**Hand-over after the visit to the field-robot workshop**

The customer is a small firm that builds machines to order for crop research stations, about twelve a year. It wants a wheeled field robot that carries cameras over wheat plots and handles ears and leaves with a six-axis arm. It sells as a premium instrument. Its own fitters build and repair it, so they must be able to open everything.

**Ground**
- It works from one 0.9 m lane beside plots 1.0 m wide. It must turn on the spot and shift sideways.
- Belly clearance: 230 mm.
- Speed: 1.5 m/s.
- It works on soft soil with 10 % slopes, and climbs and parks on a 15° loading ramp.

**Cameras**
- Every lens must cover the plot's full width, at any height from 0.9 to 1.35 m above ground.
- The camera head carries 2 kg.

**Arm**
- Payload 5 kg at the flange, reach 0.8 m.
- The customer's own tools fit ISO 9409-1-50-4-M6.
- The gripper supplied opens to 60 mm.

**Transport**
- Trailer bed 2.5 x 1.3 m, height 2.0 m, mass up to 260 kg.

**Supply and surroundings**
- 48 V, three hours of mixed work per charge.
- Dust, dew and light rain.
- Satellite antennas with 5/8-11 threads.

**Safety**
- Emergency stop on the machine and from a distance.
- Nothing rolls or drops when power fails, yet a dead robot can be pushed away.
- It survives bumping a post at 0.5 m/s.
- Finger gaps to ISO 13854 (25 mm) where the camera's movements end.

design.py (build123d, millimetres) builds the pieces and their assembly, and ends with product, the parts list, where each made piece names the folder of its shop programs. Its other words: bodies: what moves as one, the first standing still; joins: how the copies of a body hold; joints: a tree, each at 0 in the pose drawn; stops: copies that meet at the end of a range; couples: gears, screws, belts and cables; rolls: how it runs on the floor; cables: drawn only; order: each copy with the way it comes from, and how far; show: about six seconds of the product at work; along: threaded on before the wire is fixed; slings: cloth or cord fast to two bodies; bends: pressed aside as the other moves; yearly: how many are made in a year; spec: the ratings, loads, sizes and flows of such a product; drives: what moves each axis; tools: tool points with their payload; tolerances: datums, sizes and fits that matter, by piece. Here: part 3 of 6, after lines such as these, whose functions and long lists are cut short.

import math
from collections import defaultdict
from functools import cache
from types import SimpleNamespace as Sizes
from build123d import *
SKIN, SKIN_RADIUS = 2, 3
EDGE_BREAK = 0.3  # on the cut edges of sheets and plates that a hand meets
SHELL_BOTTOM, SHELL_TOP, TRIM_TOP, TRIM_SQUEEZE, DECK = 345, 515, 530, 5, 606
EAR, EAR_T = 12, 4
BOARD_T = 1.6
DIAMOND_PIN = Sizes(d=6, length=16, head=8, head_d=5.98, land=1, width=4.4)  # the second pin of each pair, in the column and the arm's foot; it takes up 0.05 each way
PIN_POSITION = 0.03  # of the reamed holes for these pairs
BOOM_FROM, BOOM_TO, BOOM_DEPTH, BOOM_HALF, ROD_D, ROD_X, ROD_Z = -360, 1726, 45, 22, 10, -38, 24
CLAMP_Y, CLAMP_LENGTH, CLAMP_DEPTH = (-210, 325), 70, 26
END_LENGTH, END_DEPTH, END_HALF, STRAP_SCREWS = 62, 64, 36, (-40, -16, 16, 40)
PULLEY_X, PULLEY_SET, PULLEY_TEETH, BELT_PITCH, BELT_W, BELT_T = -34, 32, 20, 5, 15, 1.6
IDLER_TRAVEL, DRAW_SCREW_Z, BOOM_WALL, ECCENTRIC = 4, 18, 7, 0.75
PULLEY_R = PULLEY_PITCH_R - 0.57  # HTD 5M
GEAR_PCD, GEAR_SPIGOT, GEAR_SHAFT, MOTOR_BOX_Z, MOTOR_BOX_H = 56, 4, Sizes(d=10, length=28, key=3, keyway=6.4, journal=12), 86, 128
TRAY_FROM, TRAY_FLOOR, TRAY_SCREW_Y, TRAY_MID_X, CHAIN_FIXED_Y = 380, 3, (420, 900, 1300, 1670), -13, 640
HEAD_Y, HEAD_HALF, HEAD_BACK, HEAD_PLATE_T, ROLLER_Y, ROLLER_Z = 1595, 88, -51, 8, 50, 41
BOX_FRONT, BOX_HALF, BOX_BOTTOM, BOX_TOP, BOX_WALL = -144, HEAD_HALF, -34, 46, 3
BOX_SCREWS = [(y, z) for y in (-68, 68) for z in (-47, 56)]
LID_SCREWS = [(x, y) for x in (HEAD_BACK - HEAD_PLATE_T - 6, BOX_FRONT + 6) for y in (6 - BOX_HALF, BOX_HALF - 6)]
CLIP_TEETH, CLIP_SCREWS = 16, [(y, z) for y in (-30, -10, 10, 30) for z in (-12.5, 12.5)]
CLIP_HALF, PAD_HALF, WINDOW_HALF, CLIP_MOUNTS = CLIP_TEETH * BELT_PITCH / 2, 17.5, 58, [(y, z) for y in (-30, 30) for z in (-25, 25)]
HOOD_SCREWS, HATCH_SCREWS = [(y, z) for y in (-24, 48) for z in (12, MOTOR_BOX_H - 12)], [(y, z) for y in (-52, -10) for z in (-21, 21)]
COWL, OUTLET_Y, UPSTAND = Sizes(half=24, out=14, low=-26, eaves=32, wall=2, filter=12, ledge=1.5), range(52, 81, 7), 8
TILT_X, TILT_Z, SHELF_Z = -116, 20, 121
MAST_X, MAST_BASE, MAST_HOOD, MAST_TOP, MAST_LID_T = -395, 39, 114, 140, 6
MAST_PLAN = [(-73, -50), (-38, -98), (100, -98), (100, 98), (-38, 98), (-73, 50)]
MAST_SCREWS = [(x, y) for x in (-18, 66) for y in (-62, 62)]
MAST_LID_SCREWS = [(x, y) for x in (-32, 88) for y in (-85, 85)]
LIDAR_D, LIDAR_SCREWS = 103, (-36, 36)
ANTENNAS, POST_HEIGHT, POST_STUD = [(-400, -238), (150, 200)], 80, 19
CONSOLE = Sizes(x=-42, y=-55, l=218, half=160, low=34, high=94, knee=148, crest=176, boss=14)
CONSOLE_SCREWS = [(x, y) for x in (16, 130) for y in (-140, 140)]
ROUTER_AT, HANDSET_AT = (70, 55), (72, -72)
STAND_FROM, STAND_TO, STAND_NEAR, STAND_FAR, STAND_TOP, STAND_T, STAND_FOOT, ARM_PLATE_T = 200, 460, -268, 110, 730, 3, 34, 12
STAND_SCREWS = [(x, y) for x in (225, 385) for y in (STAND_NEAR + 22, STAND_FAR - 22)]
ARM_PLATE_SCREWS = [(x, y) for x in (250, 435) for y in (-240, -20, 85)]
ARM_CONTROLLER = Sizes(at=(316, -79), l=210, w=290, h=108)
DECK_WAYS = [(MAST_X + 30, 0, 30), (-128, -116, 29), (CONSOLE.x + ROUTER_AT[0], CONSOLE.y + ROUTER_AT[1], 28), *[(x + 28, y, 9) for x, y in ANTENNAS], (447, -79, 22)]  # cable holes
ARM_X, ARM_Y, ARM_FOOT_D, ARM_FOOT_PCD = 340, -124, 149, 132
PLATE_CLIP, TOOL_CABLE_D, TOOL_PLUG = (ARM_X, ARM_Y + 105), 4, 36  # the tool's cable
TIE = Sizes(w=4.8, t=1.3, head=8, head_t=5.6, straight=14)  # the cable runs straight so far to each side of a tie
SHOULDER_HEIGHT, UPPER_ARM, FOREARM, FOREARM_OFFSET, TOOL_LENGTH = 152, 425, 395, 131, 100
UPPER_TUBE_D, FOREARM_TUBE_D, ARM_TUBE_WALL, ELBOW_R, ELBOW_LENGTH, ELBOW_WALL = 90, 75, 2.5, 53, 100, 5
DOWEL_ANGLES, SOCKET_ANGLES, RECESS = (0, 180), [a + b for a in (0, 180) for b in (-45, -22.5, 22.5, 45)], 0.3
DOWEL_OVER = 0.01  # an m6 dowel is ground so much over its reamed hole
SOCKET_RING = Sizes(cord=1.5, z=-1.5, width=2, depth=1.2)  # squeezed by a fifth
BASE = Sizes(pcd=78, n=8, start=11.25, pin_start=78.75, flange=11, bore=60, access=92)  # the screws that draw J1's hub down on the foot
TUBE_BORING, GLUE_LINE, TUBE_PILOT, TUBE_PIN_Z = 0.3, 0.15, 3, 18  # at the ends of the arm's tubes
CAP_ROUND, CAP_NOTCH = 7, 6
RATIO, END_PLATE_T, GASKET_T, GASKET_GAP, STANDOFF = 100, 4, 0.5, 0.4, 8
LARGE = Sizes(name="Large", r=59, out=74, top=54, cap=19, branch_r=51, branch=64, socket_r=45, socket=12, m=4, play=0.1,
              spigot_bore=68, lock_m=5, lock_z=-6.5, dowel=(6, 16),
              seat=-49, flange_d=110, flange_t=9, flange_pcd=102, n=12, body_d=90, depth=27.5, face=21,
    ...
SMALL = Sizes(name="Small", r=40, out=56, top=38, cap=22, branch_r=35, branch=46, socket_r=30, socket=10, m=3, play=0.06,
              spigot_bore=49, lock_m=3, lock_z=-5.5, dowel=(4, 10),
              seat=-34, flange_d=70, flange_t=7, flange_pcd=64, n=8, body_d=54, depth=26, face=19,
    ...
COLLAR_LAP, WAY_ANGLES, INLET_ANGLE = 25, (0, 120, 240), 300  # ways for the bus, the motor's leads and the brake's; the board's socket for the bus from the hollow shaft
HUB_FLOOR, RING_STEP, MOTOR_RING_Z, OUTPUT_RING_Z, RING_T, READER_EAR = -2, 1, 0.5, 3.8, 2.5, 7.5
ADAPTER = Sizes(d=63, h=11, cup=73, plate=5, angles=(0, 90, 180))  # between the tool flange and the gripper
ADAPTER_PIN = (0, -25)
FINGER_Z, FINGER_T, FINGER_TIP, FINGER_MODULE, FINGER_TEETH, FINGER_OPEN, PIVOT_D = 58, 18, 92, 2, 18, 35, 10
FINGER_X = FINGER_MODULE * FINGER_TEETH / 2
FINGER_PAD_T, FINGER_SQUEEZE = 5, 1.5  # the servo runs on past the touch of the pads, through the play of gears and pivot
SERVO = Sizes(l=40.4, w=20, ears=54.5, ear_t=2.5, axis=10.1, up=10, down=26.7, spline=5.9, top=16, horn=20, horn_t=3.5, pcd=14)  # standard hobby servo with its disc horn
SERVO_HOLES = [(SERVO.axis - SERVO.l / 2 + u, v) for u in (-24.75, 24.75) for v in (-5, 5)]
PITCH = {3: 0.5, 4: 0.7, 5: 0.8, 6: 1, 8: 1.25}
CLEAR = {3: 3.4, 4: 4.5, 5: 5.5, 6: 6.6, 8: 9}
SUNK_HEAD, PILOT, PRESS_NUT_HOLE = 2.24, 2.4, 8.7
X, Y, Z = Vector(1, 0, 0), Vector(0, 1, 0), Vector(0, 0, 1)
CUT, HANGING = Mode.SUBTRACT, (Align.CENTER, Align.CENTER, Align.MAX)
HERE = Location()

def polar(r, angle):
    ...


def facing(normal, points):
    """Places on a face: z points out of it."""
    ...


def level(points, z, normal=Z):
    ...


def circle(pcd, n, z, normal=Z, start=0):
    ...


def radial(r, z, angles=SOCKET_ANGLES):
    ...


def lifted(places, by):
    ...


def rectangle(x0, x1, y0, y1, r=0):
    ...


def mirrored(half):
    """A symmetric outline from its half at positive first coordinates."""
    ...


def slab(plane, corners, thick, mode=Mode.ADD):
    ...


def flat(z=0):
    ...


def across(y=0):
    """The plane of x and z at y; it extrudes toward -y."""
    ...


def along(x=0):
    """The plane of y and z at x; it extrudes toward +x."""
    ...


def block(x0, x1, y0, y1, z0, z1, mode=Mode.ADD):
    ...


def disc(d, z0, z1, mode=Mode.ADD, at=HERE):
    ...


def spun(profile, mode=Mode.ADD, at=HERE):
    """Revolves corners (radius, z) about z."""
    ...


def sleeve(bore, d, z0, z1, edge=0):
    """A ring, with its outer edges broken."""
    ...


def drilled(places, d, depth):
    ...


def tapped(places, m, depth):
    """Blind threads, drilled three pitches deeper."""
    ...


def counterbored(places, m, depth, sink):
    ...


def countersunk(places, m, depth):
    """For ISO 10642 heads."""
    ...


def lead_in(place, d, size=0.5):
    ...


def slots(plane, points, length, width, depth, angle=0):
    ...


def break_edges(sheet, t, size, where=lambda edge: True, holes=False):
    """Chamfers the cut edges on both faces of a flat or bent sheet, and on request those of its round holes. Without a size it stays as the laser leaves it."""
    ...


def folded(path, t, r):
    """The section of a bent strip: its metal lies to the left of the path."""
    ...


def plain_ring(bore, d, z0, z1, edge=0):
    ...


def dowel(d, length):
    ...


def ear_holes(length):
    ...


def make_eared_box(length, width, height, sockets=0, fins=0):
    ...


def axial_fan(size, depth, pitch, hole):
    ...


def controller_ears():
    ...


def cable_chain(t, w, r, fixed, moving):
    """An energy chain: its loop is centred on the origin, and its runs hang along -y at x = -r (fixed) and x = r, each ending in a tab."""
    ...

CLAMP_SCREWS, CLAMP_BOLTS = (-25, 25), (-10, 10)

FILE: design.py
def make_traverse_motor():
    """Planetary gearhead, with the servo, its brake and its drive above."""
    z = MOTOR_BOX_Z - END_HALF
    with BuildPart() as motor:
        slab(flat(), rectangle(-26, 26, -26, 26, 4), 8)
        sleeve(33, 39.96, -GEAR_SPIGOT, 0)  # bears on the outer ring of the pulley's upper bearing
        disc(46, 8, z + 3)
        slab(flat(z + 3), mirrored([(8, -26), (26, -8), (26, 8), (8, 26)]), MOTOR_BOX_H - 8)
        disc(GEAR_SHAFT.d + 0.2, 0, 4, CUT)
        disc(GEAR_SHAFT.journal + 0.2, 3.8, 20.2, CUT)
        drilled(circle(GEAR_PCD, 4, 8, start=45), CLEAR[4], 8)
        drilled(level([(0, -14), (0, 14)], z + MOTOR_BOX_H - 5), 4, 8)
    return motor.part


def make_traverse_shaft():
    g = GEAR_SHAFT
    with BuildPart() as shaft:
        disc(g.d - 0.02, -g.length, 4)
        disc(g.journal, 4, 20)
        block(0, g.d / 2 + 1.2, 0.01 - g.key / 2, g.key / 2 - 0.01, 2 - g.length, 22 - g.length)  # with its key
    return shaft.part


def make_motor_hood():
    with BuildPart() as hood:
        slab(flat(), rectangle(-34, 40, -34, 58, 5), MOTOR_BOX_H)
        chamfer(hood.faces().sort_by(Axis.Z)[-1].edges(), 2)
        slab(flat(), rectangle(-31.5, 37.5, -31.5, 55.5, 3), MOTOR_BOX_H - 5, CUT)
        counterbored(level([(0, -14), (0, 14)], MOTOR_BOX_H), 4, 5, 2)
        slab(along(-34), rectangle(-14, 38, 20, MOTOR_BOX_H - 20, 4), 2.5, CUT)  # the motor's plugs are reached through this
        for place in facing(-X, [(-34, y, z) for y, z in HOOD_SCREWS]):
            disc(8, -7, 0, at=place)
            drilled([place], PILOT, 7)
    return hood.part


def make_hood_cover():
    with BuildPart() as cover:
        slab(along(-34 - SKIN), rectangle(-29, 53, 5, MOTOR_BOX_H - 5, 3), SKIN)
        drilled(facing(X, [(-34, y, z) for y, z in HOOD_SCREWS]), CLEAR[3], SKIN)
    return cover.part


def channel(y0, y1, height):
    slab(across(y1), [(TRAY_MID_X + u, v) for u, v in mirrored([(15, 0), (15, height), (13, height), (13, TRAY_FLOOR)])], y1 - y0)


def make_chain_tray():
    with BuildPart() as tray:
        channel(TRAY_FROM, BOOM_TO - 2, 50)
        chamfer([edge for end in tray.faces().filter_by(Axis.Y) for edge in end.edges()], EDGE_BREAK)
        countersunk(level([(TRAY_MID_X, y) for y in TRAY_SCREW_Y], TRAY_FLOOR), 3, TRAY_FLOOR)
        drilled(level([(TRAY_MID_X + v, CHAIN_FIXED_Y - 11) for v in (-6, 6)], TRAY_FLOOR), CLEAR[3], TRAY_FLOOR)
    return tray.part


def make_cable_duct():
    with BuildPart() as duct:
        channel(BOOM_FROM + 30, TRAY_FROM - 2, 22)
        drilled(level([(TRAY_MID_X, y + u) for y in CLAMP_Y for u in CLAMP_BOLTS], TRAY_FLOOR), CLEAR[5], TRAY_FLOOR)
    return duct.part


BOOM_CHAIN_R = (SHELF_Z - 4 - BOOM_HALF - TRAY_FLOOR) / 2
BOOM_CHAIN_LOOP, BOOM_CHAIN_END = HEAD_Y + 50, HEAD_Y - 58

def make_boom_chain():
    return cable_chain(15, 23, BOOM_CHAIN_R, BOOM_CHAIN_LOOP - CHAIN_FIXED_Y, BOOM_CHAIN_LOOP - BOOM_CHAIN_END)


def make_relay_box():
    with BuildPart() as box:
        add(make_eared_box(64, 28, 42))
        block(-32, 32, -44, -10, 0, 42)
    return box.part


# ================================================================ camera head, about the boom's back face at its own middle
HEAD_FACE = HEAD_BACK - HEAD_PLATE_T
ROLLERS = [(y, z) for y in (-ROLLER_Y, ROLLER_Y) for z in (-ROLLER_Z, ROLLER_Z)]
ROLLER_SCREWS = facing(-X, [(HEAD_FACE, y + math.copysign(ECCENTRIC, y) * (z < 0), z) for y, z in ROLLERS])
CAMERA_X = (HEAD_FACE + BOX_FRONT) / 2
BOX_PLAN = [(HEAD_FACE, -BOX_HALF), (HEAD_FACE, BOX_HALF), (BOX_FRONT, BOX_HALF, 6), (BOX_FRONT, -BOX_HALF, 6)]
LID_WAYS, HUB_AT = [(-104, -56, 11), (-104, 12, 8)], (HEAD_FACE - BOX_WALL, -24, 24)
DEPTH_CAMERA_AT, SPECTRAL_AT = (-80, -8), (-120, -22)
TILT_SERVO = Plane((TILT_X, BOX_HALF, TILT_Z), Z, Y).location * Rot(0, 0, -90)
CRADLE = TILT_SERVO * Rot(0, 0, 180)  # the camera looks down at the middle of its sweep
HEAD_FAN = Plane((CAMERA_X, BOX_WALL - BOX_HALF, 8), X, Y).location


def make_head_plate():
    with BuildPart() as plate:
        slab(along(HEAD_FACE), rectangle(-HEAD_HALF, HEAD_HALF, -57, 65, 6), HEAD_PLATE_T)
        countersunk(ROLLER_SCREWS, 6, HEAD_PLATE_T)
        slab(along(HEAD_FACE), rectangle(-WINDOW_HALF, WINDOW_HALF, -PAD_HALF - 0.5, PAD_HALF + 0.5, 3), HEAD_PLATE_T, CUT)  # the belt's ends are laid in the clip through this
        countersunk(facing(-X, [(HEAD_FACE, y, z) for y, z in CLIP_MOUNTS]), 3, HEAD_PLATE_T)
        drilled(facing(-X, [(HEAD_FACE, y, z) for y, z in BOX_SCREWS]), 4, HEAD_PLATE_T)
    return plate.part


def roller_stud(offset):
    reach = ROD_X - HEAD_BACK
    with BuildPart() as stud:
        slab(flat(), [polar(14 / math.sqrt(3), a) for a in range(0, 360, 60)], reach - 6.1)
        spun([(0, 0), (6, 0), (6, reach + 6.1), (7, reach + 6.1), (7, reach + 7), (0, reach + 7)])
        disc(6, 0, 14, CUT, Pos(0, offset))
    return stud.part


def make_roller_stud():
    return roller_stud(0)


def make_eccentric_stud():
    """Turning the two lower studs takes the play out of the head."""
    return roller_stud(ECCENTRIC)


def make_eccentric_roller():
    return make_roller()


def make_roller():
    r = ROLLER_Z - ROD_Z
    with BuildPart() as roller:
        sleeve(12.1, 2 * r - 5, -6, 6, 0.5)
        Torus(r, ROD_D / 2 + 0.02, mode=CUT)
    return roller.part


def make_belt_clip():
    """Takes eight teeth of each end of the belt, which the belt pad presses into it."""
    land, half = PULLEY_X - PULLEY_R - 0.15, CLIP_HALF
    with BuildPart() as clip:
        slab(along(HEAD_BACK), rectangle(-half, half, -30, 30, 2), 5)
        block(HEAD_BACK, land, -half, half, -8, 8, CUT)
        slots(along(HEAD_BACK), [((k + 0.5) * BELT_PITCH - half, 0) for k in range(CLIP_TEETH)], 18.2, 3.2, land + 2.1 - HEAD_BACK, 90)
        drilled(facing(-X, [(HEAD_BACK, y, z) for y, z in CLIP_SCREWS + CLIP_MOUNTS]), 3, 5)
    return clip.part


def make_belt_pad():
    with BuildPart() as pad:
        slab(along(HEAD_FACE), rectangle(-CLIP_HALF, CLIP_HALF, -PAD_HALF, PAD_HALF, 2), HEAD_PLATE_T)
        countersunk(facing(-X, [(HEAD_FACE, y, z) for y, z in CLIP_SCREWS]), 3, HEAD_PLATE_T)
    return pad.part


def make_camera_box():
    w, rim, c = BOX_WALL, BOX_TOP - GASKET_GAP, COWL
    with BuildPart() as box:
        slab(flat(BOX_BOTTOM), BOX_PLAN, rim - BOX_BOTTOM)
        slab(flat(BOX_BOTTOM + w), rectangle(BOX_FRONT + w, HEAD_FACE - w, w - BOX_HALF, BOX_HALF - w, 3), BOX_TOP - BOX_BOTTOM, CUT)
        block(HEAD_FACE - 8, HEAD_FACE, -BOX_HALF, BOX_HALF, rim - 4, rim)  # carries the gasket past the lugs
        for y, z in BOX_SCREWS:  # lugs
            root, tip = (rim, z + 7) if z > 0 else (BOX_BOTTOM, z - 7)
            slab(along(HEAD_FACE - w), [(y - 8, root), (y - 8, tip, 4), (y + 8, tip, 4), (y + 8, root)], w)
        drilled(facing(X, [(HEAD_FACE, y, z) for y, z in BOX_SCREWS]), CLEAR[4], w)
        for place in level(LID_SCREWS, rim):
            disc(8, -12, 0, at=place)
        drilled(level(LID_SCREWS, rim), PILOT, 10)
        inside = Plane(TILT_SERVO).offset(-7)
        slab(inside, rectangle(SERVO.axis - SERVO.l - 9, SERVO.axis + 9, -11, 11), 7)
        slab(inside, rectangle(SERVO.axis - SERVO.l - 0.3, SERVO.axis + 0.3, -SERVO.w / 2 - 0.3, SERVO.w / 2 + 0.3), 7, CUT)
        drilled([TILT_SERVO * p for p in level(SERVO_HOLES, 0)], PILOT, 7)
        for inset, mode in ((0, Mode.ADD), (c.wall, CUT)):  # a cowl over the fan, which draws its air from below through the filter
            out, eaves = -BOX_HALF - c.out + inset, c.eaves - inset
            slab(along(CAMERA_X - c.half + inset), [(-BOX_HALF, c.low), (out, c.low), (out, eaves, 3), (-BOX_HALF, eaves + (c.out - inset) / 2)], 2 * (c.half - inset), mode)
        for z in (c.low, c.low + c.ledge + c.filter):  # ledges under and over the filter
            for s in (-1, 1):
                block(CAMERA_X + s * c.half, CAMERA_X + s * (c.half - c.wall - 3), -BOX_HALF - c.out, -BOX_HALF, z, z + c.ledge)
        for place in [HEAD_FAN * p for p in circle(32 * math.sqrt(2), 4, -w, -Z, 45)]:  # wells for the fan's screws
            disc(9, 0, c.out, at=place)
            disc(6.4, 0, c.out, CUT, place)
            drilled([place], CLEAR[3], w)
        drilled([HEAD_FAN], 35, w)
        slots(flat(BOX_BOTTOM), [(CAMERA_X, y) for y in OUTLET_Y], 60, 2.5, w)  # air and water leave downward, away from the cameras
        for (x, y), pitch in ((DEPTH_CAMERA_AT, 45), (SPECTRAL_AT, 45)):
            drilled(level([(x, y + s * pitch / 2) for s in (-1, 1)], BOX_BOTTOM + w), CLEAR[3], w)
            disc(16, BOX_BOTTOM, BOX_BOTTOM + w + UPSTAND, at=Pos(x, y))
            disc(12, BOX_BOTTOM, BOX_BOTTOM + w + UPSTAND, CUT, Pos(x, y))
    return box.part


def lid_plate(z, t):
    slab(flat(z), BOX_PLAN, t)
    block(HEAD_FACE - BOX_WALL - 0.5, HEAD_FACE, -77, 77, z, z + t, CUT)
    drilled(level(LID_SCREWS, z + t), 3.2, t)


def make_camera_gasket():
    front, back, half = BOX_FRONT + BOX_WALL, HEAD_FACE - 8, BOX_HALF - BOX_WALL
    with BuildPart() as gasket:
        lid_plate(0, GASKET_T)
        window = [(half - 7, back), (half - 7, back - 2), (half, back - 2), (half, front + 7), (half - 7, front + 7), (half - 7, front)]
        slab(flat(), [(x, y) for y, x in mirrored(window)], GASKET_T, CUT)
    return gasket.part


def make_camera_lid():
    """Its post and shelf carry the moving end of the boom's chain."""
    end = BOOM_CHAIN_END - HEAD_Y
    with BuildPart() as lid:
        lid_plate(BOX_TOP, BOX_WALL)
        slab(along(-82), [(-50, BOX_TOP + BOX_WALL), (30, BOX_TOP + BOX_WALL), (30, SHELF_Z, 10), (-50, SHELF_Z)], 4)
        slab(across(-46), [(-82, BOX_TOP + BOX_WALL), (-68, BOX_TOP + BOX_WALL), (-68, 75), (-30, SHELF_Z - 4), (-82, SHELF_Z - 4)], 4)
        slab(flat(SHELF_Z - 4), [(-82, 10), (-82, -50), (-30, -92), (1, -92, 3), (1, 10, 3)], 4)
        drilled(level([(TRAY_MID_X + v, end - 11) for v in (-6, 6)], SHELF_Z), CLEAR[3], 4)
        for x, y, d in LID_WAYS:
            drilled(level([(x, y)], BOX_TOP + BOX_WALL), d, BOX_WALL)
    return lid.part


def make_camera_hub():
    with BuildPart() as hub:
        slab(along(-12), rectangle(-44, 44, -16, 16, 2), 12)
    return hub.part


def make_head_fan():
    return axial_fan(40, 10, 32, 3)


def make_fan_filter():
    """Pinched in past the cowl's lower ledges, and pulled out to be washed."""
    with BuildPart() as pad:
        Box(2 * (COWL.half - COWL.wall), COWL.out - COWL.wall, COWL.filter, align=(Align.CENTER, Align.CENTER, Align.MIN))
    return pad.part


def make_depth_camera():
    """Its back is on z = 0, and it looks along +z."""
    with BuildPart() as camera:
        slab(flat(), rectangle(-45, 45, -12.5, 12.5, 11), 25)
        for u, d in ((-32, 10), (-12, 12), (14, 10), (32, 8)):
            drilled(level([(u, 0)], 25), d, 1.5)
        drilled(level([(-22.5, 0), (22.5, 0)], 0, -Z), 3, 6)
    return camera.part


def make_multispectral_camera():
    with BuildPart() as camera:
        slab(flat(), rectangle(-30, 30, -17, 17, 4), 28)
        drilled(level([(u, v) for u in (-18, 0, 18) for v in (-8, 8)], 28), 9, 2)
        drilled(level([(-22.5, 0), (22.5, 0)], 0, -Z), 3, 6)
    return camera.part


def horn_seat(t):
    """The pilot and the four screw holes in a hub that lies on a servo's horn."""
    disc(SERVO.spline + 0.4, SERVO.top, SERVO.top + 2, CUT)
    drilled(circle(SERVO.pcd, 4, SERVO.top + t), CLEAR[3], t)


def make_camera_cradle():
    with BuildPart() as cradle:
        disc(SERVO.horn + 2, SERVO.top, SERVO.top + 3)
        block(-15, 15, -19, 0, SERVO.top, SERVO.top + 3)
        block(-15, 15, -19, -15, SERVO.top + 3, 58)
        horn_seat(3)
        drilled(facing(-Y, [(u, -19, 40) for u in (-10, 10)]), CLEAR[3], 4)
    return cradle.part


def make_colour_camera():
    with BuildPart() as camera:
        slab(flat(), rectangle(-14.5, 14.5, -14.5, 14.5, 2), 24)
        spun([(0, 24), (12, 24), (12, 36), (10, 36), (10, 34), (0, 34)])
        drilled(level([(-10, 0), (10, 0)], 0, -Z), 3, 6)
    return camera.part


# ================================================================ on the deck
def inset_plan(by):
    return [(x - math.copysign(by, x), y - math.copysign(by * (0.6 if abs(y) < 60 else 1), y), 5) for x, y in MAST_PLAN]


MAST_FRONT = MAST_PLAN[0][0]
MAST_CAMERA = Plane((MAST_FRONT + 23, 0, 20), Y, -X).location
MAST_DISPLAY = Plane((MAST_FRONT + 6, 0, 72), -Y, -X).location


def make_lidar_housing():
    with BuildPart() as housing:
        slab(flat(), inset_plan(0), MAST_BASE)
        slab(flat(), inset_plan(6), MAST_TOP)
        slab(flat(MAST_HOOD), inset_plan(0), MAST_TOP - MAST_HOOD)
        slab(flat(4), inset_plan(9), MAST_TOP, CUT)
        slab(flat(MAST_HOOD + 3), inset_plan(3), MAST_TOP, CUT)
        block(MAST_FRONT + 6, MAST_FRONT + 26, -48, 48, 2, 36)
        slab(Plane(MAST_CAMERA), rectangle(-45.4, 45.4, -12.9, 12.9, 11), 24, CUT)
        drilled([MAST_CAMERA * p for p in level([(-22.5, 0), (22.5, 0)], 0)], CLEAR[3], 3)
        drilled([MAST_CAMERA, MAST_DISPLAY], 12, 4)
        for s in (-1, 1):
            slots(across(s * 92), [(30, z) for z in (60, 74, 88)], 80, 5, s * 1)  # blind flutes
            drilled(facing(Y * s, [(30, s * 98, 6.5)]), 5, 10)  # drain
        for place in level(MAST_LID_SCREWS, MAST_TOP):
            disc(10, MAST_HOOD - MAST_TOP, 0, at=place)
        drilled(level(MAST_LID_SCREWS, MAST_TOP), PILOT, 12)
        drilled(level(MAST_SCREWS, 4), CLEAR[4], 4)
        way, d = Pos(DECK_WAYS[0][0] - MAST_X, 0), DECK_WAYS[0][2]
        disc(d + 11, 0, 14, at=way)  # an upstand round the grommet
        disc(d + 6, 0, 14, CUT, way)
    return housing.part


def make_lidar_plate():
    with BuildPart() as plate:
        slab(flat(), inset_plan(-1), MAST_LID_T)
        drilled(level(MAST_LID_SCREWS, MAST_LID_T), CLEAR[3], MAST_LID_T)
        drilled(level([(0, y) for y in LIDAR_SCREWS], MAST_LID_T), CLEAR[5], MAST_LID_T)
        drilled(level([(30, 0)], MAST_LID_T), 14, MAST_LID_T)
    return plate.part


def make_lidar_base():
    with BuildPart() as base:
        spun([(0, 0), (55, 0), (55, 12), (LIDAR_D / 2, 15), (LIDAR_D / 2, 33), (0, 33)])
        drilled(level([(0, y) for y in LIDAR_SCREWS], 0, -Z), 5, 9)
    return base.part


def make_lidar_window():
    with BuildPart() as window:
        disc(LIDAR_D - 2, 33, 77)
    return window.part


def make_lidar_top():
    with BuildPart() as top:
        spun([(0, 77), (LIDAR_D / 2, 77), (LIDAR_D / 2, 108, 6), (0, 110)])
    return top.part


def make_display_bezel():
    with BuildPart() as bezel:
        slab(flat(), rectangle(-31, 31, -31, 31, 3), 6)
        block(-24, 24, -24, 24, 3, 6, CUT)
    return bezel.part


def make_display_glass():
    with BuildPart() as glass:
        block(-24, 24, -24, 24, 3, 5)
    return glass.part


def make_antenna_post():
    """M8 below, 5/8-11 above."""
    with BuildPart() as post:
        spun([(0, -POST_STUD), (3.2, -POST_STUD), (4, 0.8 - POST_STUD), (4, -2), (3.1, -2), (3.1, 0), (9, 0), (9, POST_HEIGHT), (6.3, POST_HEIGHT), (6.3, POST_HEIGHT + 4), (15.875 / 2, POST_HEIGHT + 4),
              (15.875 / 2, POST_HEIGHT + 14.5), (6.4, POST_HEIGHT + 16), (0, POST_HEIGHT + 16)])
    return post.part


def make_antenna_base():
    with BuildPart() as base:
        spun([(15.875 / 2, 0), (14, 0), (28, 20), (68, 27), (68, 29), (0, 29), (0, 18), (15.875 / 2, 18)])
    return base.part


def make_antenna_dome():
    with BuildPart() as dome:
        with BuildSketch(Plane.XZ):
            with BuildLine():
                Polyline((0, 55), (0, 29), (70, 29), (70, 33))
                ThreePointArc((70, 33), (38, 49), (0, 55))
            make_face()
        revolve(axis=Axis.Z)
    return dome.part


def console_body(wall):
    c = CONSOLE
    slab(across(c.half - wall), [(wall, 0), (c.l - wall, 0), (c.l - 8 - wall, c.high - wall, 6), (c.crest + wall / 2, c.high - wall, 6), (c.knee + wall / 2, c.low - wall, 6), (4 + wall, c.low - wall, 5)],
         2 * (c.half - wall), CUT if wall else Mode.ADD)


def console_screen():
    c = CONSOLE
    slope = Vector(c.crest - c.knee, 0, c.high - c.low).normalized()
    return Plane(((c.knee + c.crest) / 2, 0, (c.low + c.high) / 2), -Y, (-Y).cross(slope)).location


def make_console():
    c = CONSOLE
    with BuildPart() as console:
        console_body(0)
        fillet([e for f in console.faces().filter_by(Axis.Y) for e in f.edges() if e.center().Z > 0], 2.5)
        console_body(3)
        router = [(ROUTER_AT[0] + v, ROUTER_AT[1] + u) for u, v in ear_holes(80)]
        for place in level(CONSOLE_SCREWS, 0):
            disc(14, 0, c.low - 1, at=place)
        for place in level(router, c.low):
            disc(8, -c.boss, -1, at=place)
        counterbored(level(CONSOLE_SCREWS, c.low), 4, c.low, c.low - 4)
        drilled(level(router, c.low), PILOT, c.boss)
        drilled(level([ROUTER_AT], c.low) + [console_screen()], 22, 4)
        x, y = HANDSET_AT
        slab(flat(c.low), rectangle(x - 41, x + 41, y - 61, y + 61, 16), 6)  # cradle
        slab(flat(c.low), rectangle(x - 38.5, x + 38.5, y - 58.5, y + 58.5, 14), 6, CUT)
    return console.part


def make_console_screen():
    with BuildPart() as screen:
        slab(flat(), rectangle(-140, 140, -24, 24, 3), 4)
    return screen.part


def make_router():
    return make_eared_box(80, 70, 56)


def make_handset():
    with BuildPart() as handset:
        slab(flat(), rectangle(-38, 38, -58, 58, 14), 46)
        fillet(handset.faces().sort_by(Axis.Z)[-1].edges(), 8)
        for y in (-26, 26):
            spun([(0, 46), (15, 46), (4, 54), (4, 64, 2), (0, 64)], at=Pos(0, y))
    return handset.part


def make_arm_stand(broken=EDGE_BREAK):
    near, far, t = STAND_NEAR, STAND_FAR, STAND_T
    with BuildPart() as stand:
        slab(along(STAND_FROM), folded([(far - STAND_FOOT, DECK), (far, DECK), (far, STAND_TOP), (near, STAND_TOP), (near, DECK), (near + STAND_FOOT, DECK)], t, t), STAND_TO - STAND_FROM)
        for y, way in ((near, -t), (far, t)):
            for x in (245, 346):
                slab(across(y), rectangle(x, x + 61, 633, 691, 3), way, CUT)
        drilled(level(STAND_SCREWS, DECK + t), CLEAR[6], t)
        drilled(level(STAND_SCREWS, STAND_TOP), 14, t)  # for the driver
        drilled(level(ARM_PLATE_SCREWS, STAND_TOP), PRESS_NUT_HOLE, t)
        for y0, y1 in ((near + 50, -45), (0, far - 45)):  # windows under the arm plate
            slab(flat(STAND_TOP), rectangle(STAND_FROM + 68, STAND_TO - 43, y0, y1, 15), -t, CUT)
        break_edges(stand, t, broken)
    return stand.part


def make_arm_plate(broken=EDGE_BREAK):
    with BuildPart() as plate:
        slab(flat(), rectangle(STAND_FROM, STAND_TO, STAND_NEAR, STAND_FAR + 32, 3), ARM_PLATE_T)
        countersunk(level(ARM_PLATE_SCREWS, ARM_PLATE_T), 6, ARM_PLATE_T)
        drilled([Pos(ARM_X, ARM_Y) * p for p in circle(ARM_FOOT_PCD, 4, ARM_PLATE_T, start=45)], 8, ARM_PLATE_T)
        drilled(level([(ARM_X, ARM_Y)], ARM_PLATE_T), BASE.access, ARM_PLATE_T)
        drilled(level([PLATE_CLIP], ARM_PLATE_T), 5, ARM_PLATE_T)
        break_edges(plate, ARM_PLATE_T, broken)
    return plate.part


def make_arm_controller():
    c = ARM_CONTROLLER
    with BuildPart() as box:
        slab(along(-c.l / 2), [(-c.w / 2, 0), (c.w / 2, 0), (c.w / 2, c.h, 20), (-c.w / 2, c.h, 20)], c.l)
        block(-c.l / 2 - EAR, c.l / 2 + EAR, -112, 112, 0, EAR_T)
        drilled(level(controller_ears(), EAR_T), CLEAR[4], EAR_T)
    return box.part


# ================================================================ arm joints, in two sizes
def output_face(j):
    return j.seat - j.face


def input_face(j):
    return j.seat + j.depth + 6


def socket_of(j):
    """The mouth of a housing's branch, with z pointing out of it."""
    return Plane((j.branch, 0, 0), Y, X).location


def socket_seat(j, at=HERE):
    """The seat for a hub or collar, under z = 0."""
    disc(2 * j.socket_r, -j.socket, 0, CUT, at)
    lead_in(at, 2 * j.socket_r)


def dowel_line(j):
    """The axis of a socket's two dowels."""
    return radial(0, j.lock_z, DOWEL_ANGLES)[0]


def socket(j, outside, at=HERE):
    """That seat, with the holes for its dowels and screws through a wall of that radius."""
    socket_seat(j, at)
    head, clear, wall = SUNK_HEAD * j.lock_m / 2, CLEAR[j.lock_m] / 2, outside - j.socket_r
    for place in radial(outside - RECESS, j.lock_z):
        spun([(0, 1), (head, 1), (head, 0), (clear, clear - head), (clear, -wall - 1), (0, -wall - 1)], CUT, at * place * Rot(0, 0, 35))
    drilled([at * place * Rot(0, 0, 35) for place in radial(outside + 1, j.lock_z, DOWEL_ANGLES)], j.dowel[0], wall + 2)


def spigot(j):
    """The profile, from its shoulder on z = 0 inward, of what goes into a socket."""
    r, end, o = j.socket_r - j.play / 2, 0.5 - j.socket, SOCKET_RING
    floor, near, far = j.socket_r - o.depth, o.z + o.width / 2, o.z - o.width / 2
    return [(r, 0), (r, near), (floor, near), (floor, far), (r, far), (r, end + 0.5), (r - 0.5, end), (j.spigot_bore / 2, end)]


def spigot_holes(j):
    wall = j.socket_r - j.spigot_bore / 2
    drilled(radial(j.socket_r, j.lock_z), j.lock_m, wall + 0.5)
    drilled(radial(j.socket_r, j.lock_z, DOWEL_ANGLES), j.dowel[0], wall + 0.5)


def socket_ring(j):
    with BuildPart() as ring:
        Torus(j.socket_r - SOCKET_RING.depth + SOCKET_RING.cord / 2, SOCKET_RING.cord / 2)
    return ring.part


def pull_dowel(j):
    """Its outer end is tapped for a puller; the thread is left out"""
    d, length = j.dowel
    with BuildPart() as pin:
        add(dowel(d + DOWEL_OVER, length))
        drilled([Pos(0, 0, length)], d / 2 + 0.1, d)
    return pin.part


def base_screws(z, normal=-Z):
    return circle(BASE.pcd, BASE.n, z, normal, BASE.start)


def base_pins(z, normal=-Z):
    return circle(BASE.pcd, 2, z, normal, BASE.pin_start)


def housing_body(j, stock=0):
    """The outside of a housing: a barrel and its branch, blended."""
    with BuildPart() as body:
        disc(2 * j.r, -j.out - 12, j.top + 12, at=Rot(0, 0, 180))
        disc(2 * j.branch_r, -j.branch, 12, at=socket_of(j) * Rot(0, 0, 90))
        fillet([e for e in body.edges() if e.geom_type not in (GeomType.LINE, GeomType.CIRCLE)], 3)
        with Locations((-2 * j.r, 0, 1 - j.out - stock)):
            Box(2 * j.r + j.branch + stock, 4 * j.r, j.out - 1 + j.top + 2 * stock, align=(Align.MIN, Align.CENTER, Align.MIN), mode=Mode.INTERSECT)
    return body.part


def housing_bore(j):
    """Profile of the machined bore: room for the reducer's flange, its seat, the stator's shoulder and seat, and the room for the brake."""
    mouth, body, stator, room = j.flange_d / 2 + 0.5, j.body_d / 2, j.stator_d / 2 + 0.02, j.room_d / 2
    rib, back, stack_top = j.stator_d / 2 - 1.5, j.seat + j.depth + 1, j.stack_at + j.stack
    return [(0, 1 - j.out), (mouth + 0.5, 1 - j.out), (mouth, 1.5 - j.out), (mouth, j.seat), (body + 0.5, j.seat), (body, j.seat + 0.5), (body, back), (rib, back), (rib, j.stack_at),
            (stator, j.stack_at), (stator, stack_top + 1), (room, stack_top + 1), (room, j.top - 0.5), (room + 0.5, j.top), (0, j.top)]


def branch_room(j):
    """The cored hollow behind the socket, and the cable window from there into the barrel."""
    wall = j.branch - j.socket
    with BuildPart() as room:
        disc(2 * j.socket_r - 6, -j.socket * 2, 0, at=socket_of(j))
        disc(2 * wall, -j.out, j.top, CUT)
        slab(along(j.r / 3), rectangle(-j.branch_r / 4, j.branch_r / 4, *j.window, 4), j.branch - j.r / 3)
    return room.part


def joint_housing(j):
    with BuildPart() as housing:
        add(housing_body(j))
        spun(housing_bore(j), CUT, Rot(0, 0, 180))
        add(branch_room(j), mode=CUT)
        socket(j, j.branch_r, socket_of(j))
        tapped(circle(j.flange_pcd, j.n, j.seat, -Z, 180 / j.n), j.m, 2 * j.m + 1)
        tapped(circle(j.lid_pcd, 6, j.top, start=30), 3, 8)
    return housing.part


def reducer_case(j):
    """Hollow-shaft strain wave unit with its crossed roller bearing; the flange seats on z = 0 and the output looks down."""
    r = j.body_d / 2 - 0.01
    with BuildPart() as case:
        spun([(j.shaft_d / 2 + 0.3, -2), (j.output_d / 2 + 0.3, -2), (j.output_d / 2 + 0.3, 4 - j.face), (r, 4 - j.face), (r, -j.flange_t), (j.flange_d / 2, -j.flange_t),
              (j.flange_d / 2, 0), (r, 0), (r, j.depth - 0.8), (r - 0.8, j.depth), (j.shaft_d / 2 + 0.3, j.depth)])
        drilled(circle(j.flange_pcd, j.n, 0, start=180 / j.n), CLEAR[j.m], j.flange_t)
    return case.part


def reducer_output(j):
    with BuildPart() as output:
        sleeve(j.shaft_d + 0.6, j.output_d - 0.02, -j.face, -2.3, 0.5)
        drilled(circle(j.output_pcd, j.n, -j.face, -Z, 180 / j.n), j.m, 2 * j.m)
    return output.part


def reducer_input(j):
    with BuildPart() as shaft:
        spun([(j.bore / 2, 1 - j.face), (j.shaft_d / 2, 1 - j.face), (j.shaft_d / 2, j.depth + 0.3), (j.input_d / 2 - 0.01, j.depth + 0.3), (j.input_d / 2 - 0.01, j.depth + 6), (j.bore / 2, j.depth + 6)])
        drilled(circle(j.input_pcd, 3, j.depth + 6), 3, 5.2)
    return shaft.part


def motor_stator(j):
    outer, inner = j.stator_d / 2, j.gap_d / 2
    with BuildPart() as stator:
        spun([(inner, 0), (inner + 1.3, 0), (inner + 1.3, -j.coil, 1.5), (outer - 2.2, -j.coil, 1.5), (outer - 2.2, 0), (outer, 0),
              (outer, j.stack), (outer - 2.2, j.stack), (outer - 2.2, j.stack + j.coil, 1.5), (inner + 1.3, j.stack + j.coil, 1.5), (inner + 1.3, j.stack), (inner, j.stack)])
        with Locations((0, 0, j.stack / 2)):
            with PolarLocations(inner, 18):
                Box(2, 1.2, j.stack, mode=CUT)
    return stator.part


def motor_rotor(j):
    return plain_ring(j.rotor_bore, j.gap_d - 1.2, -2, j.stack + 2, 0.3)


def brake_face(j):
    return j.top - j.spigot


def rotor_shaft(j):
    low, seat, end = input_face(j) - 2, j.stack_at - 2, j.top + END_PLATE_T + 3
    journal, shoulder = j.bearing[0] / 2 - 0.01, brake_face(j) - 0.5  # the reducer locates the shaft, so the rear bearing finds its own place on it
    ring, step, (_, d, width) = journal - RING_STEP / 2 - 0.01, j.top + END_PLATE_T + MOTOR_RING_Z, j.steady
    with BuildPart() as shaft:
        spun([(j.input_d / 2 + 0.3, low), (j.rotor_bore / 2 + 2, low), (j.rotor_bore / 2 + 2, seat), (j.rotor_bore / 2 - 0.02, seat), (j.rotor_bore / 2 - 0.02, j.hub_top - 0.5),
              (j.rotor_bore / 2 - 0.5, j.hub_top), (j.flats_d / 2, j.hub_top), (j.flats_d / 2, shoulder), (journal, shoulder), (journal, step), (ring, step), (ring, end - 0.3), (ring - 0.3, end),
              (j.shaft_bore / 2, end), (j.shaft_bore / 2, j.steady_at + width), (d / 2 - 0.005, j.steady_at + width), (d / 2 - 0.005, j.steady_at), (d / 2 + 0.3, j.steady_at - 0.5), (d / 2 + 0.3, low + 2), (j.input_d / 2, low + 2), (j.input_d / 2, low + 0.3)])
        drilled(circle(j.input_pcd, 3, j.hub_top), CLEAR[3], j.hub_top - low)
        for s in (-1, 1):  # flats that drive the brake disc
            block(-j.flats_d, j.flats_d, s * j.flats / 2, s * j.flats_d, brake_face(j) - j.brake_t, brake_face(j), CUT)
    return shaft.part


def brake_body(j):
    with BuildPart() as body:
        sleeve(j.flats_d + 8, j.brake_d, -j.brake_t, 0, 0.5)
        disc(j.brake_pcd - 5, 1.8 - j.brake_t, 4.2 - j.brake_t, CUT)
        drilled(circle(j.brake_pcd, 3, 0, start=60), 3, 6)
    return body.part


def brake_disc(j):
    with BuildPart() as rotor:
        disc(j.brake_pcd - 6, 2 - j.brake_t, 4 - j.brake_t)
        disc(j.flats_d + 7, -j.brake_t, -3)
        with BuildSketch(flat(-j.brake_t)):
            Circle(j.flats_d / 2 + 0.03)
            Rectangle(2 * j.flats_d, j.flats + 0.06, mode=Mode.INTERSECT)
        extrude(amount=j.brake_t, mode=CUT)
    return rotor.part


def output_hub(j):
    """Its shoulder lies on z = 0, in the plane of the joint."""
    face, floor, inner = j.out + output_face(j), HUB_FLOOR, j.spigot_bore / 2
    seat, lip = j.tube[0] / 2 + 0.01, j.tube[0] / 2 - j.tube[1]
    with BuildPart() as hub:
        spun([(seat + 0.3, face), (j.output_d / 2, face), (j.output_d / 2, face + 1.7), (j.output_d / 2 + 0.3, face + 2), (j.flange_d / 2 - 3, face + 2), (j.flange_d / 2 - 2.5, face + 1.5),
              (j.flange_d / 2 - 2.5, 0), *spigot(j), (inner, floor), (lip, floor), (lip, floor + 1), (seat, floor + 1), (seat, face - 0.3)])
        drilled(circle(j.output_pcd, j.n, face, start=180 / j.n), CLEAR[j.m], face - floor)
        spigot_holes(j)
        if j is LARGE:  # for the foot; J2 and J3 leave these free
            tapped(base_screws(0.5 - j.socket), 5, 10)
            drilled(base_pins(0.5 - j.socket), 6, 9)
    return hub.part


def output_seal(j):
    return plain_ring(j.flange_d - 5.8, j.flange_d + 1, 0, 3, 0.3)  # its lip is 0.4 tight on the hub


def cable_tube(j):
    """Turns with the output. It stands on a shoulder in the hub, runs in a ball bearing in the rotor shaft, and has a shoulder for the encoder's ring."""
    r, bore, low, step = j.tube[0] / 2 - 0.01, j.tube[0] / 2 - j.tube[1], HUB_FLOOR + 1 - j.out, j.top + END_PLATE_T + OUTPUT_RING_Z
    ring, end = r - RING_STEP / 2 - 0.01, step + RING_T + 0.2
    with BuildPart() as tube:
        spun([(bore, low), (r - 0.3, low), (r, low + 0.3), (r, step - 0.2), (r - 0.2, step), (ring, step), (ring, end - 0.2), (ring - 0.2, end), (bore, end)])
    return tube.part


def bus_socket(j):
    """The keyed socket in the hub's mouth, with the flat plug of the next link on it: a joint comes off without being opened."""
    r, floor = j.tube[0] / 2 - j.tube[1] - 0.05, HUB_FLOOR
    with BuildPart() as pair:
        spun([(0, floor + 10), (r, floor + 10), (r, floor), (r + 3, floor), (r + 3, floor - j.plug), (0, floor - j.plug)])
        block(-r - 4, -r - 2, -r, r, floor - j.plug, floor - 1, CUT)
    return pair.part


def inline_plug(length):
    with BuildPart() as pair:
        spun([(0, -length / 2), (4, -length / 2), (6, 4 - length / 2), (6, length / 2 - 4), (4, length / 2), (0, length / 2)])
    return pair.part


TUBE_PLUG, WRIST_FUSE = 36, 48


def make_tube_plug():
    return inline_plug(TUBE_PLUG)


def make_wrist_fuse():
    return inline_plug(WRIST_FUSE)


def lid_holes(j, z, start):
    return circle(j.lid_pcd, 3, z, start=start)


def reader_at(j):
    return Pos(-j.bearing[1] / 2 - 6.5, 0)


def reader_screws(j, z):
    return [reader_at(j) * p for p in level([(0, -READER_EAR), (0, READER_EAR)], z)]


def encoder_plug(j):
    return reader_at(j).position.X - 8


def lead_socket(j):
    """The radius at which a lead that has come up its way enters its socket on the board."""
    return j.way - 3.2 * j.core


def bearing_plate(j):
    """Closes the motor, and shows as the orange ring under the cap."""
    bore, d, width = j.bearing
    with BuildPart() as plate:
        spun([(d / 2 + 0.3, -j.spigot), (j.room_d / 2 - 0.5, -j.spigot), ((j.room_d - j.play) / 2, 0.5 - j.spigot), ((j.room_d - j.play) / 2, GASKET_GAP), (j.r, GASKET_GAP), (j.r, END_PLATE_T),
              (d / 2 - 1.5, END_PLATE_T), (d / 2 - 1.5, width - j.spigot), ((d - 0.01) / 2, width - j.spigot), ((d - 0.01) / 2, 0.3 - j.spigot)])
        through = END_PLATE_T + j.spigot
        countersunk(lid_holes(j, END_PLATE_T, 30) + circle(j.brake_pcd, 3, END_PLATE_T, start=60), 3, through)
        drilled(lid_holes(j, END_PLATE_T, 90), CLEAR[3], through)
        drilled(circle(j.board_pcd, 3, END_PLATE_T, start=90) + reader_screws(j, END_PLATE_T), 3, through)
        drilled(level([polar(j.way, a) for a in WAY_ANGLES], END_PLATE_T), j.way_d, through)
    return plate.part


def cable_bush(j):
    r = j.way_d / 2
    with BuildPart() as bush:
        spun([(r - 0.75, -j.spigot), (r - 0.02, -j.spigot), (r - 0.02, END_PLATE_T), (r + 0.8, END_PLATE_T), (r + 0.8, END_PLATE_T + 0.8), (r - 0.75, END_PLATE_T + 0.8)])
    return bush.part


def motor_ring(j):
    return plain_ring(j.bearing[0] - RING_STEP, j.bearing[1] + 4, MOTOR_RING_Z, MOTOR_RING_Z + RING_T)


def output_ring(j):
    return plain_ring(j.tube[0] - RING_STEP, j.bearing[1] + 4, OUTPUT_RING_Z, OUTPUT_RING_Z + RING_T)


def make_encoder_reader():
    with BuildPart() as reader:
        slab(flat(), rectangle(-4, 4, -4.5, 4.5, 1), 6.5)
        slab(flat(), rectangle(-3, 3, -READER_EAR - 3, READER_EAR + 3, 2.5), 2)
        drilled(level([(0, -READER_EAR), (0, READER_EAR)], 2), 3.2, 2)
    return reader.part


def driver_board(j):
    with BuildPart() as board:
        sleeve(j.tube[0] + 4, j.board_d, 0, BOARD_T)
        drilled(circle(j.board_pcd, 3, BOARD_T, start=90), 3.2, BOARD_T)
        drilled(level([polar(j.board_d / 2, a) for a in WAY_ANGLES], BOARD_T), 2 * j.scallop, BOARD_T)  # the leads come up through these, to their sockets on top
    return board.part


def lid_gasket(j):
    """One on each side of the bearing plate, squeezed by a fifth."""
    with BuildPart() as gasket:
        sleeve(j.lid_pcd - 7.5, 2 * j.r, 0, GASKET_T)
        drilled(circle(j.lid_pcd, 6, GASKET_T, start=30), CLEAR[3], GASKET_T)
    return gasket.part


def joint_cap(j):
    with BuildPart() as cap:
        spun([(j.r - 2, 0), (j.r, 0), (j.r, j.cap), (0, j.cap), (0, j.cap - 2), (j.r - 3, j.cap - 2, 5)])
        for place in lid_holes(j, 0, 90):
            disc(8.5, 0, j.cap - 1, at=place)
        spun([(0, 0), (j.r, 0), (j.r - 0.5, j.cap, CAP_ROUND), (0, j.cap)], Mode.INTERSECT)
        counterbored(lid_holes(j, j.cap, 90), 3, j.cap, j.cap - 5)
        if j is SMALL:  # the counterbores open outward through the rounded edge, where they would leave a feather
            for angle in range(90, 360, 120):
                slab(Plane(Rot(0, 0, angle) * Pos(0, 0, j.cap)), rectangle(j.lid_pcd / 2, j.r, -CAP_NOTCH / 2, CAP_NOTCH / 2), -CAP_ROUND, CUT)
    return cap.part

def tube_seat(j):
    """The radius that the ends of an arm's tube are bored to."""
    return j.tube_d / 2 - ARM_TUBE_WALL + TUBE_BORING


def tube_pin(j, z):
    """On the outside of the tube, in line with a dowel of the socket."""
    return radial(j.tube_d / 2, z, [0])[0]


def tube_collar(j):
    """Goes into a socket, and is bonded into the arm's tube: a short land centres it there, and a pin clocks it."""
    r, pilot, lap, inner, end = j.tube_d / 2, tube_seat(j) - 0.04, tube_seat(j) - GLUE_LINE, j.spigot_bore / 2, j.collar + COLLAR_LAP
    flare = [(j.branch_r, 0), (j.branch_r, 3), (r, j.collar - 3), (r, j.collar)] if j is LARGE else [(j.branch_r, 0), (r, j.collar - 1), (r, j.collar)]
    bore = math.floor(lap - 3)
    with BuildPart() as collar:
        spun([*flare[::-1], *spigot(j), (inner, 0), (bore, j.collar + 2), (bore, end), (lap - 0.5, end), (lap, end - 0.5),
              (lap, j.collar + TUBE_PILOT + 1), (pilot, j.collar + TUBE_PILOT), (pilot, j.collar)])
        spigot_holes(j)
        drilled([tube_pin(j, j.collar + TUBE_PIN_Z)], 4, r - bore + 0.5)
    return collar.part


def make_large_housing():
    return joint_housing(LARGE)


def make_large_reducer_case():
    return reducer_case(LARGE)


def make_large_reducer_output():
    return reducer_output(LARGE)


def make_large_reducer_input():
    return reducer_input(LARGE)


def make_large_stator():
    return motor_stator(LARGE)


def make_large_rotor():
    return motor_rotor(LARGE)


def make_large_rotor_shaft():
    return rotor_shaft(LARGE)


def make_large_brake():
    return brake_body(LARGE)


def make_large_brake_disc():
    return brake_disc(LARGE)


def make_large_hub():
    return output_hub(LARGE)


def make_large_seal():
    return output_seal(LARGE)


def make_large_cable_tube():
    return cable_tube(LARGE)


def make_large_bus_socket():
    return bus_socket(LARGE)


def make_large_bearing_plate():
    return bearing_plate(LARGE)


def make_large_cable_bush():
    return cable_bush(LARGE)


def make_large_motor_ring():
    return motor_ring(LARGE)


def make_large_output_ring():
    return output_ring(LARGE)


def make_large_driver_board():
    return driver_board(LARGE)


def make_large_gasket():
    return lid_gasket(LARGE)


def make_large_cap():
    return joint_cap(LARGE)


def make_large_collar():
    return tube_collar(LARGE)


def make_small_housing():
    return joint_housing(SMALL)


def make_small_reducer_case():
    return reducer_case(SMALL)


def make_small_reducer_output():
    return reducer_output(SMALL)


def make_small_reducer_input():
    return reducer_input(SMALL)


def make_small_stator():
    return motor_stator(SMALL)


def make_small_rotor():
    return motor_rotor(SMALL)


def make_small_rotor_shaft():
    return rotor_shaft(SMALL)


def make_small_brake():
    return brake_body(SMALL)


def make_small_brake_disc():
    return brake_disc(SMALL)


def make_small_hub():
    return output_hub(SMALL)


def make_small_seal():
    return output_seal(SMALL)


def make_small_cable_tube():
    return cable_tube(SMALL)


def make_small_bus_socket():
    return bus_socket(SMALL)


def make_small_bearing_plate():
    return bearing_plate(SMALL)


def make_small_cable_bush():
    return cable_bush(SMALL)


def make_small_motor_ring():
    return motor_ring(SMALL)


def make_small_output_ring():
    return output_ring(SMALL)


def make_small_driver_board():
    return driver_board(SMALL)


def make_small_gasket():
    return lid_gasket(SMALL)


def make_small_cap():
    return joint_cap(SMALL)


def make_small_collar():
    return tube_collar(SMALL)


UPPER_TUBE_LENGTH = UPPER_ARM - 2 * (LARGE.branch + LARGE.collar)
FOREARM_TUBE_LENGTH = FOREARM - ELBOW_LENGTH - SMALL.branch - 2 * SMALL.collar
ARM_FOOT_H = SHOULDER_HEIGHT - LARGE.out
ELBOW_DROP = FOREARM_OFFSET - LARGE.out
ELBOW_MOUTH = Plane((ELBOW_LENGTH, 0, -ELBOW_DROP), Y, X).location


def tube_end(j):
    """Profile of a bored end, from the face inward."""
    seat = tube_seat(j)
    return [(seat + 0.4, 0), (seat, 0.4), (seat, COLLAR_LAP + 1), (seat - TUBE_BORING, COLLAR_LAP + 1 + TUBE_BORING)]


def arm_tube(j, length):
    """Both pin holes are drilled in one jig, so the joints at its ends come out parallel."""
    r, end = j.tube_d / 2, tube_end(j)
    with BuildPart() as tube:
        spun([(r, 0), *end, *[(x, length - z) for x, z in reversed(end)], (r, length)], at=Rot(0, 0, 180))
        drilled([tube_pin(j, z) for z in (TUBE_PIN_Z, length - TUBE_PIN_Z)], 4, ARM_TUBE_WALL + 0.5)
    return tube.part


def make_upper_tube():
    return arm_tube(LARGE, UPPER_TUBE_LENGTH)


def make_forearm_tube():
    return arm_tube(SMALL, FOREARM_TUBE_LENGTH)


def make_tube_pin():
    return dowel(4, 6)


def make_tube_band():
    return plain_ring(UPPER_TUBE_D + 0.4, UPPER_TUBE_D + 4, 0, 12, 0.6)


BASE_TOP = ARM_FOOT_H - LARGE.socket
BASE_UNDER = BASE_TOP - BASE.flange


def make_arm_foot():
    """Eight M5 from below clamp the shoulder of J1's hub on its top with 40 kN: it would lift at 950 N m and slip at 290, and a dowel and a diamond pin stand in it besides."""
    j, r, bore = LARGE, ARM_FOOT_D / 2, BASE.bore / 2
    with BuildPart() as foot:
        spun([(55, 0), (r, 0), (r, 12), (j.r, 56), (j.r, ARM_FOOT_H), (bore, ARM_FOOT_H), (bore, BASE_UNDER), (46, BASE_UNDER), (55, BASE_UNDER - 9)])
        socket_seat(j, Pos(0, 0, ARM_FOOT_H))
        drilled(base_screws(BASE_TOP, Z), CLEAR[5], BASE.flange)
        drilled(base_pins(BASE_TOP, Z), 6, 8)
        drilled(circle(ARM_FOOT_PCD, 4, 14, start=45), CLEAR[8], 14)
        for angle in range(45, 360, 90):  # pockets for the screws' heads
            slots(Plane(Rot(0, 0, angle) * Pos(0, 0, 14)), [(ARM_FOOT_PCD / 2 + 10, 0)], 33.6, 13.6, 44)
    return foot.part


def elbow_body(wall=0, stock=0):
    """The elbow's outside, or with a wall its hollow: a round-ended barrel from the joint, and a tapering neck to the forearm."""
    r, depth = ELBOW_R - wall, ELBOW_DROP + 49 - wall
    neck = [(0, -ELBOW_LENGTH), (46 - wall, -ELBOW_LENGTH), (FOREARM_TUBE_D / 2 + 1 - wall, -18)]
    with BuildPart() as body:
        if wall:
            spun([(0, stock), (LARGE.socket_r - 3, stock), (LARGE.socket_r - 3, -14), (r, -22), (r, -depth, r - 8), (0, -depth)], at=Rot(0, 0, 180))
            spun([*neck, (SMALL.socket_r - 3, -12), (SMALL.socket_r - 3, stock), (0, stock)], at=ELBOW_MOUTH * Rot(0, 0, 90))
        else:
            spun([(0, stock), (r, stock), (r, -depth, r - 8), (0, -depth)], at=Rot(0, 0, 180))
            spun([*neck, (SMALL.branch_r, -12), (SMALL.branch_r, stock), (0, stock)], at=ELBOW_MOUTH * Rot(0, 0, 90))
            fillet([e for e in body.edges() if e.geom_type not in (GeomType.LINE, GeomType.CIRCLE)], 3)
    return body.part


def make_elbow():
    with BuildPart() as elbow:
        add(elbow_body())
        add(elbow_body(ELBOW_WALL), mode=CUT)
        socket(LARGE, ELBOW_R)
        socket(SMALL, SMALL.branch_r, ELBOW_MOUTH)
    return elbow.part


FLANGE_LENGTH = TOOL_LENGTH - SMALL.out


def make_tool_flange():
    """ISO 9409-1-50-4-M6."""
    j, end = SMALL, -FLANGE_LENGTH
    with BuildPart() as flange:
        spun([(j.socket_r - 3, 0), (j.r - 2, 0), (j.r - 2, end + 10), (j.r - 5, end + 6.5), (31.5, end + 6.5), (31.5, end + 1), (30.5, end), (16.75, end), (15.75, end + 1), (15.75, end + 6.2),
              (8, end + 6.2), (8, end + 16), (j.socket_r - 3, end + 16)])
        socket(j, j.r - 2)
        tapped(circle(50, 4, end, -Z, 45), 6, 10)
        drilled(level([(0, 25)], end, -Z), 6, 6.2)
    return flange.part


# ================================================================ gripper, with z out of the tool flange
GRIP_SERVO = Plane((-FINGER_X, -2, FINGER_Z), Z, -Y).location
GRIP_PIVOT = Plane((FINGER_X, -2, FINGER_Z), Z, -Y).location
PIVOT_TOP, HORN_SCREW_SINK = SERVO.top + FINGER_T + 0.3, FINGER_T - 7


def cup_screws(r):
    return radial(r, ADAPTER.h / 2 + 0.5, ADAPTER.angles)


def make_tool_adapter():
    """ISO 9409-1-50-4-M6. It stays on the flange and shuts its bore; the gripper comes off it whole, by three screws from the side."""
    r, h = ADAPTER.d / 2, ADAPTER.h
    with BuildPart() as adapter:
        spun([(0, -4), (15.2, -4), (15.72, -3.5), (15.72, 0), (r, 0), (r, h - 0.4), (r - 0.4, h), (0, h)])
        counterbored(circle(50, 4, h, start=45), 6, h, 6.5)
        drilled(level([ADAPTER_PIN], h), 6, h)
        tapped(cup_screws(r), 4, 9)
    return adapter.part


def make_gripper_body():
    a = ADAPTER
    seat, r, top = a.d / 2 + 0.15, a.cup / 2, a.h + a.plate
    with BuildPart() as body:
        spun([(0, a.h), (seat, a.h), (seat, 1.3), (seat + 0.8, 0.5), (r, 0.5), (r, top - 2), (r - 2, top), (0, top)])
        slab(across(5), mirrored([(30, top), (30, 34, 10), (38, 50, 10), (36, 80, 8)]), 7)
        drilled(cup_screws(r), CLEAR[4], r - seat + 0.5)
        drilled(level([ADAPTER_PIN], top), 6.2, a.plate)
        slab(Plane(GRIP_SERVO), rectangle(SERVO.axis - SERVO.l - 0.3, SERVO.axis + 0.3, -SERVO.w / 2 - 0.3, SERVO.w / 2 + 0.3), -7, CUT)
        drilled([GRIP_SERVO * p for p in level(SERVO_HOLES, 0)], PILOT, 7)
        disc(16, 0, SERVO.top - 0.2, at=GRIP_PIVOT)
        disc(PIVOT_D, 0, PIVOT_TOP, at=GRIP_PIVOT)
        drilled([GRIP_PIVOT * Pos(0, 0, PIVOT_TOP)], PILOT, 12)
    return body.part


def gear_outline(turn):
    """Involute teeth, 20 degrees, with backlash for printing."""
    m, n = FINGER_MODULE, FINGER_TEETH
    pitch, base = m * n / 2, m * n / 2 * math.cos(math.radians(20))
    involute = lambda r: math.degrees(math.tan(a := math.acos(min(base / r, 1))) - a)
    flank = [(r, 90 / n - math.degrees(0.1 / pitch) + involute(pitch) - involute(r)) for r in (pitch - 1.25 * m, base, pitch, pitch + m / 2, pitch + m)]
    return [polar(r, turn + 360 * k / n + s * a) for k in range(n) for s, steps in ((-1, flank), (1, flank[::-1])) for r, a in steps]


def finger(way):
    """In the frame of its pivot: x runs to the tip, and the other finger lies toward way along y."""
    low, jaw = SERVO.top, way * (FINGER_X - FINGER_PAD_T)
    slab(flat(low), gear_outline(90 if way > 0 else 270 + 180 / FINGER_TEETH), FINGER_T)
    slab(flat(low), [(-4, -way * 4), (-4, -way * 21, 4), (30, -way * 21, 14), (FINGER_TIP, jaw - way * 4.5, 2), (FINGER_TIP, jaw), (52, jaw), (32, -way * 5, 8), (10, -way * 4)], FINGER_T)
    slab(flat(-10), [(34, -way * 18), (FINGER_TIP, jaw - way * 4.5, 2), (FINGER_TIP, jaw), (52, jaw), (34, -way * 3)], low + 10)


def make_driven_finger():
    with BuildPart() as driven:
        finger(-1)
        horn_seat(FINGER_T)
        drilled(circle(SERVO.pcd, 4, SERVO.top + FINGER_T), 6.2, HORN_SCREW_SINK)
    return driven.part


def make_idle_finger():
    with BuildPart() as idle:
        finger(1)
        disc(PIVOT_D + 0.4, 0, PIVOT_TOP, CUT)
    return idle.part


def make_finger_pad():
    with BuildPart() as pad:
        slab(flat(), rectangle(-18, 18, -13, 13, 3), FINGER_PAD_T)
    return pad.part


def make_pivot_washer():
    return plain_ring(3.2, 15, 0, 1.5)


def make_flange_pin():
    return dowel(6, 20)


def tie_outline(d, grow):
    r, c = d / 2, TOOL_CABLE_D / 2
    touch = math.degrees(math.acos((r - c) / (r + c)))
    with BuildSketch(flat(-TIE.w / 2)) as sketch:
        with BuildLine():
            tube, lead = CenterArc((0, 0), r + grow, touch, 360 - 2 * touch), CenterArc((r + c, 0), c + grow, -touch, 2 * touch)
            Line(tube @ 1, lead @ 0)
            Line(lead @ 1, tube @ 0)
        make_face()
    return sketch.sketch


def cable_tie(d):
    """Drawn tight round a link of that diameter and the tool's cable, which lies toward x."""
    with BuildPart() as tie:
        extrude(tie_outline(d, TIE.t), TIE.w)
        with Locations(Rot(0, 0, 45) * Pos((d + TIE.head_t) / 2 + 0.2, 0)):
            Box(TIE.head_t, TIE.head, TIE.head)
        extrude(tie_outline(d, 0), TIE.w, mode=CUT)
    return tie.part


def make_shoulder_tie():
    return cable_tie(2 * LARGE.r)


def make_upper_arm_tie():
    return cable_tie(UPPER_TUBE_D)


def make_forearm_tie():
    return cable_tie(FOREARM_TUBE_D)


def make_wrist_tie():
    return cable_tie(2 * SMALL.r)


def make_flange_tie():
    return cable_tie(2 * SMALL.r - 4)


def make_tool_plug():
    return inline_plug(TOOL_PLUG)


# ================================================================ parts list
ALU, SHEET, EXTRUDED, CAST, STEEL = "aluminium 6061-T6", "aluminium 5052-H32", "aluminium 6063-T6", "aluminium A356", "mild steel S235"
WHITE, BLACK, BRIGHT, PRINTED = "#eeeeea paint", "#18191b paint", "aluminium", "#232427 plastic"
PIECES = {}


def made(material, finish, *names, **more):
    for name in names:
        PIECES[name] = {"folder": name.lower().replace(" ", "_"), "material": material, "finish": finish, **more}


def bought(name, what, material, finish, grams, threads=(), **more):
    PIECES[name] = {"bought": what, "material": material, "finish": finish, "grams": grams, **({"threads": list(threads)} if threads else {}), **more}


def threads(places, d, depth, pitch=None, male=False):
    return [{"male": male, "d": d, "pitch": pitch or PITCH[d], "from": list(p.position), "to": list((p * Pos(0, 0, -depth)).position)} for p in places]


def pin_holes(places, **more):
    """The tolerances of the reamed holes for a pair of pins."""
    return {"features": [{"at": list(p.position), "d": DIAMOND_PIN.d, "size": "H7", "position": PIN_POSITION} for p in lifted(places, -2)], **more}
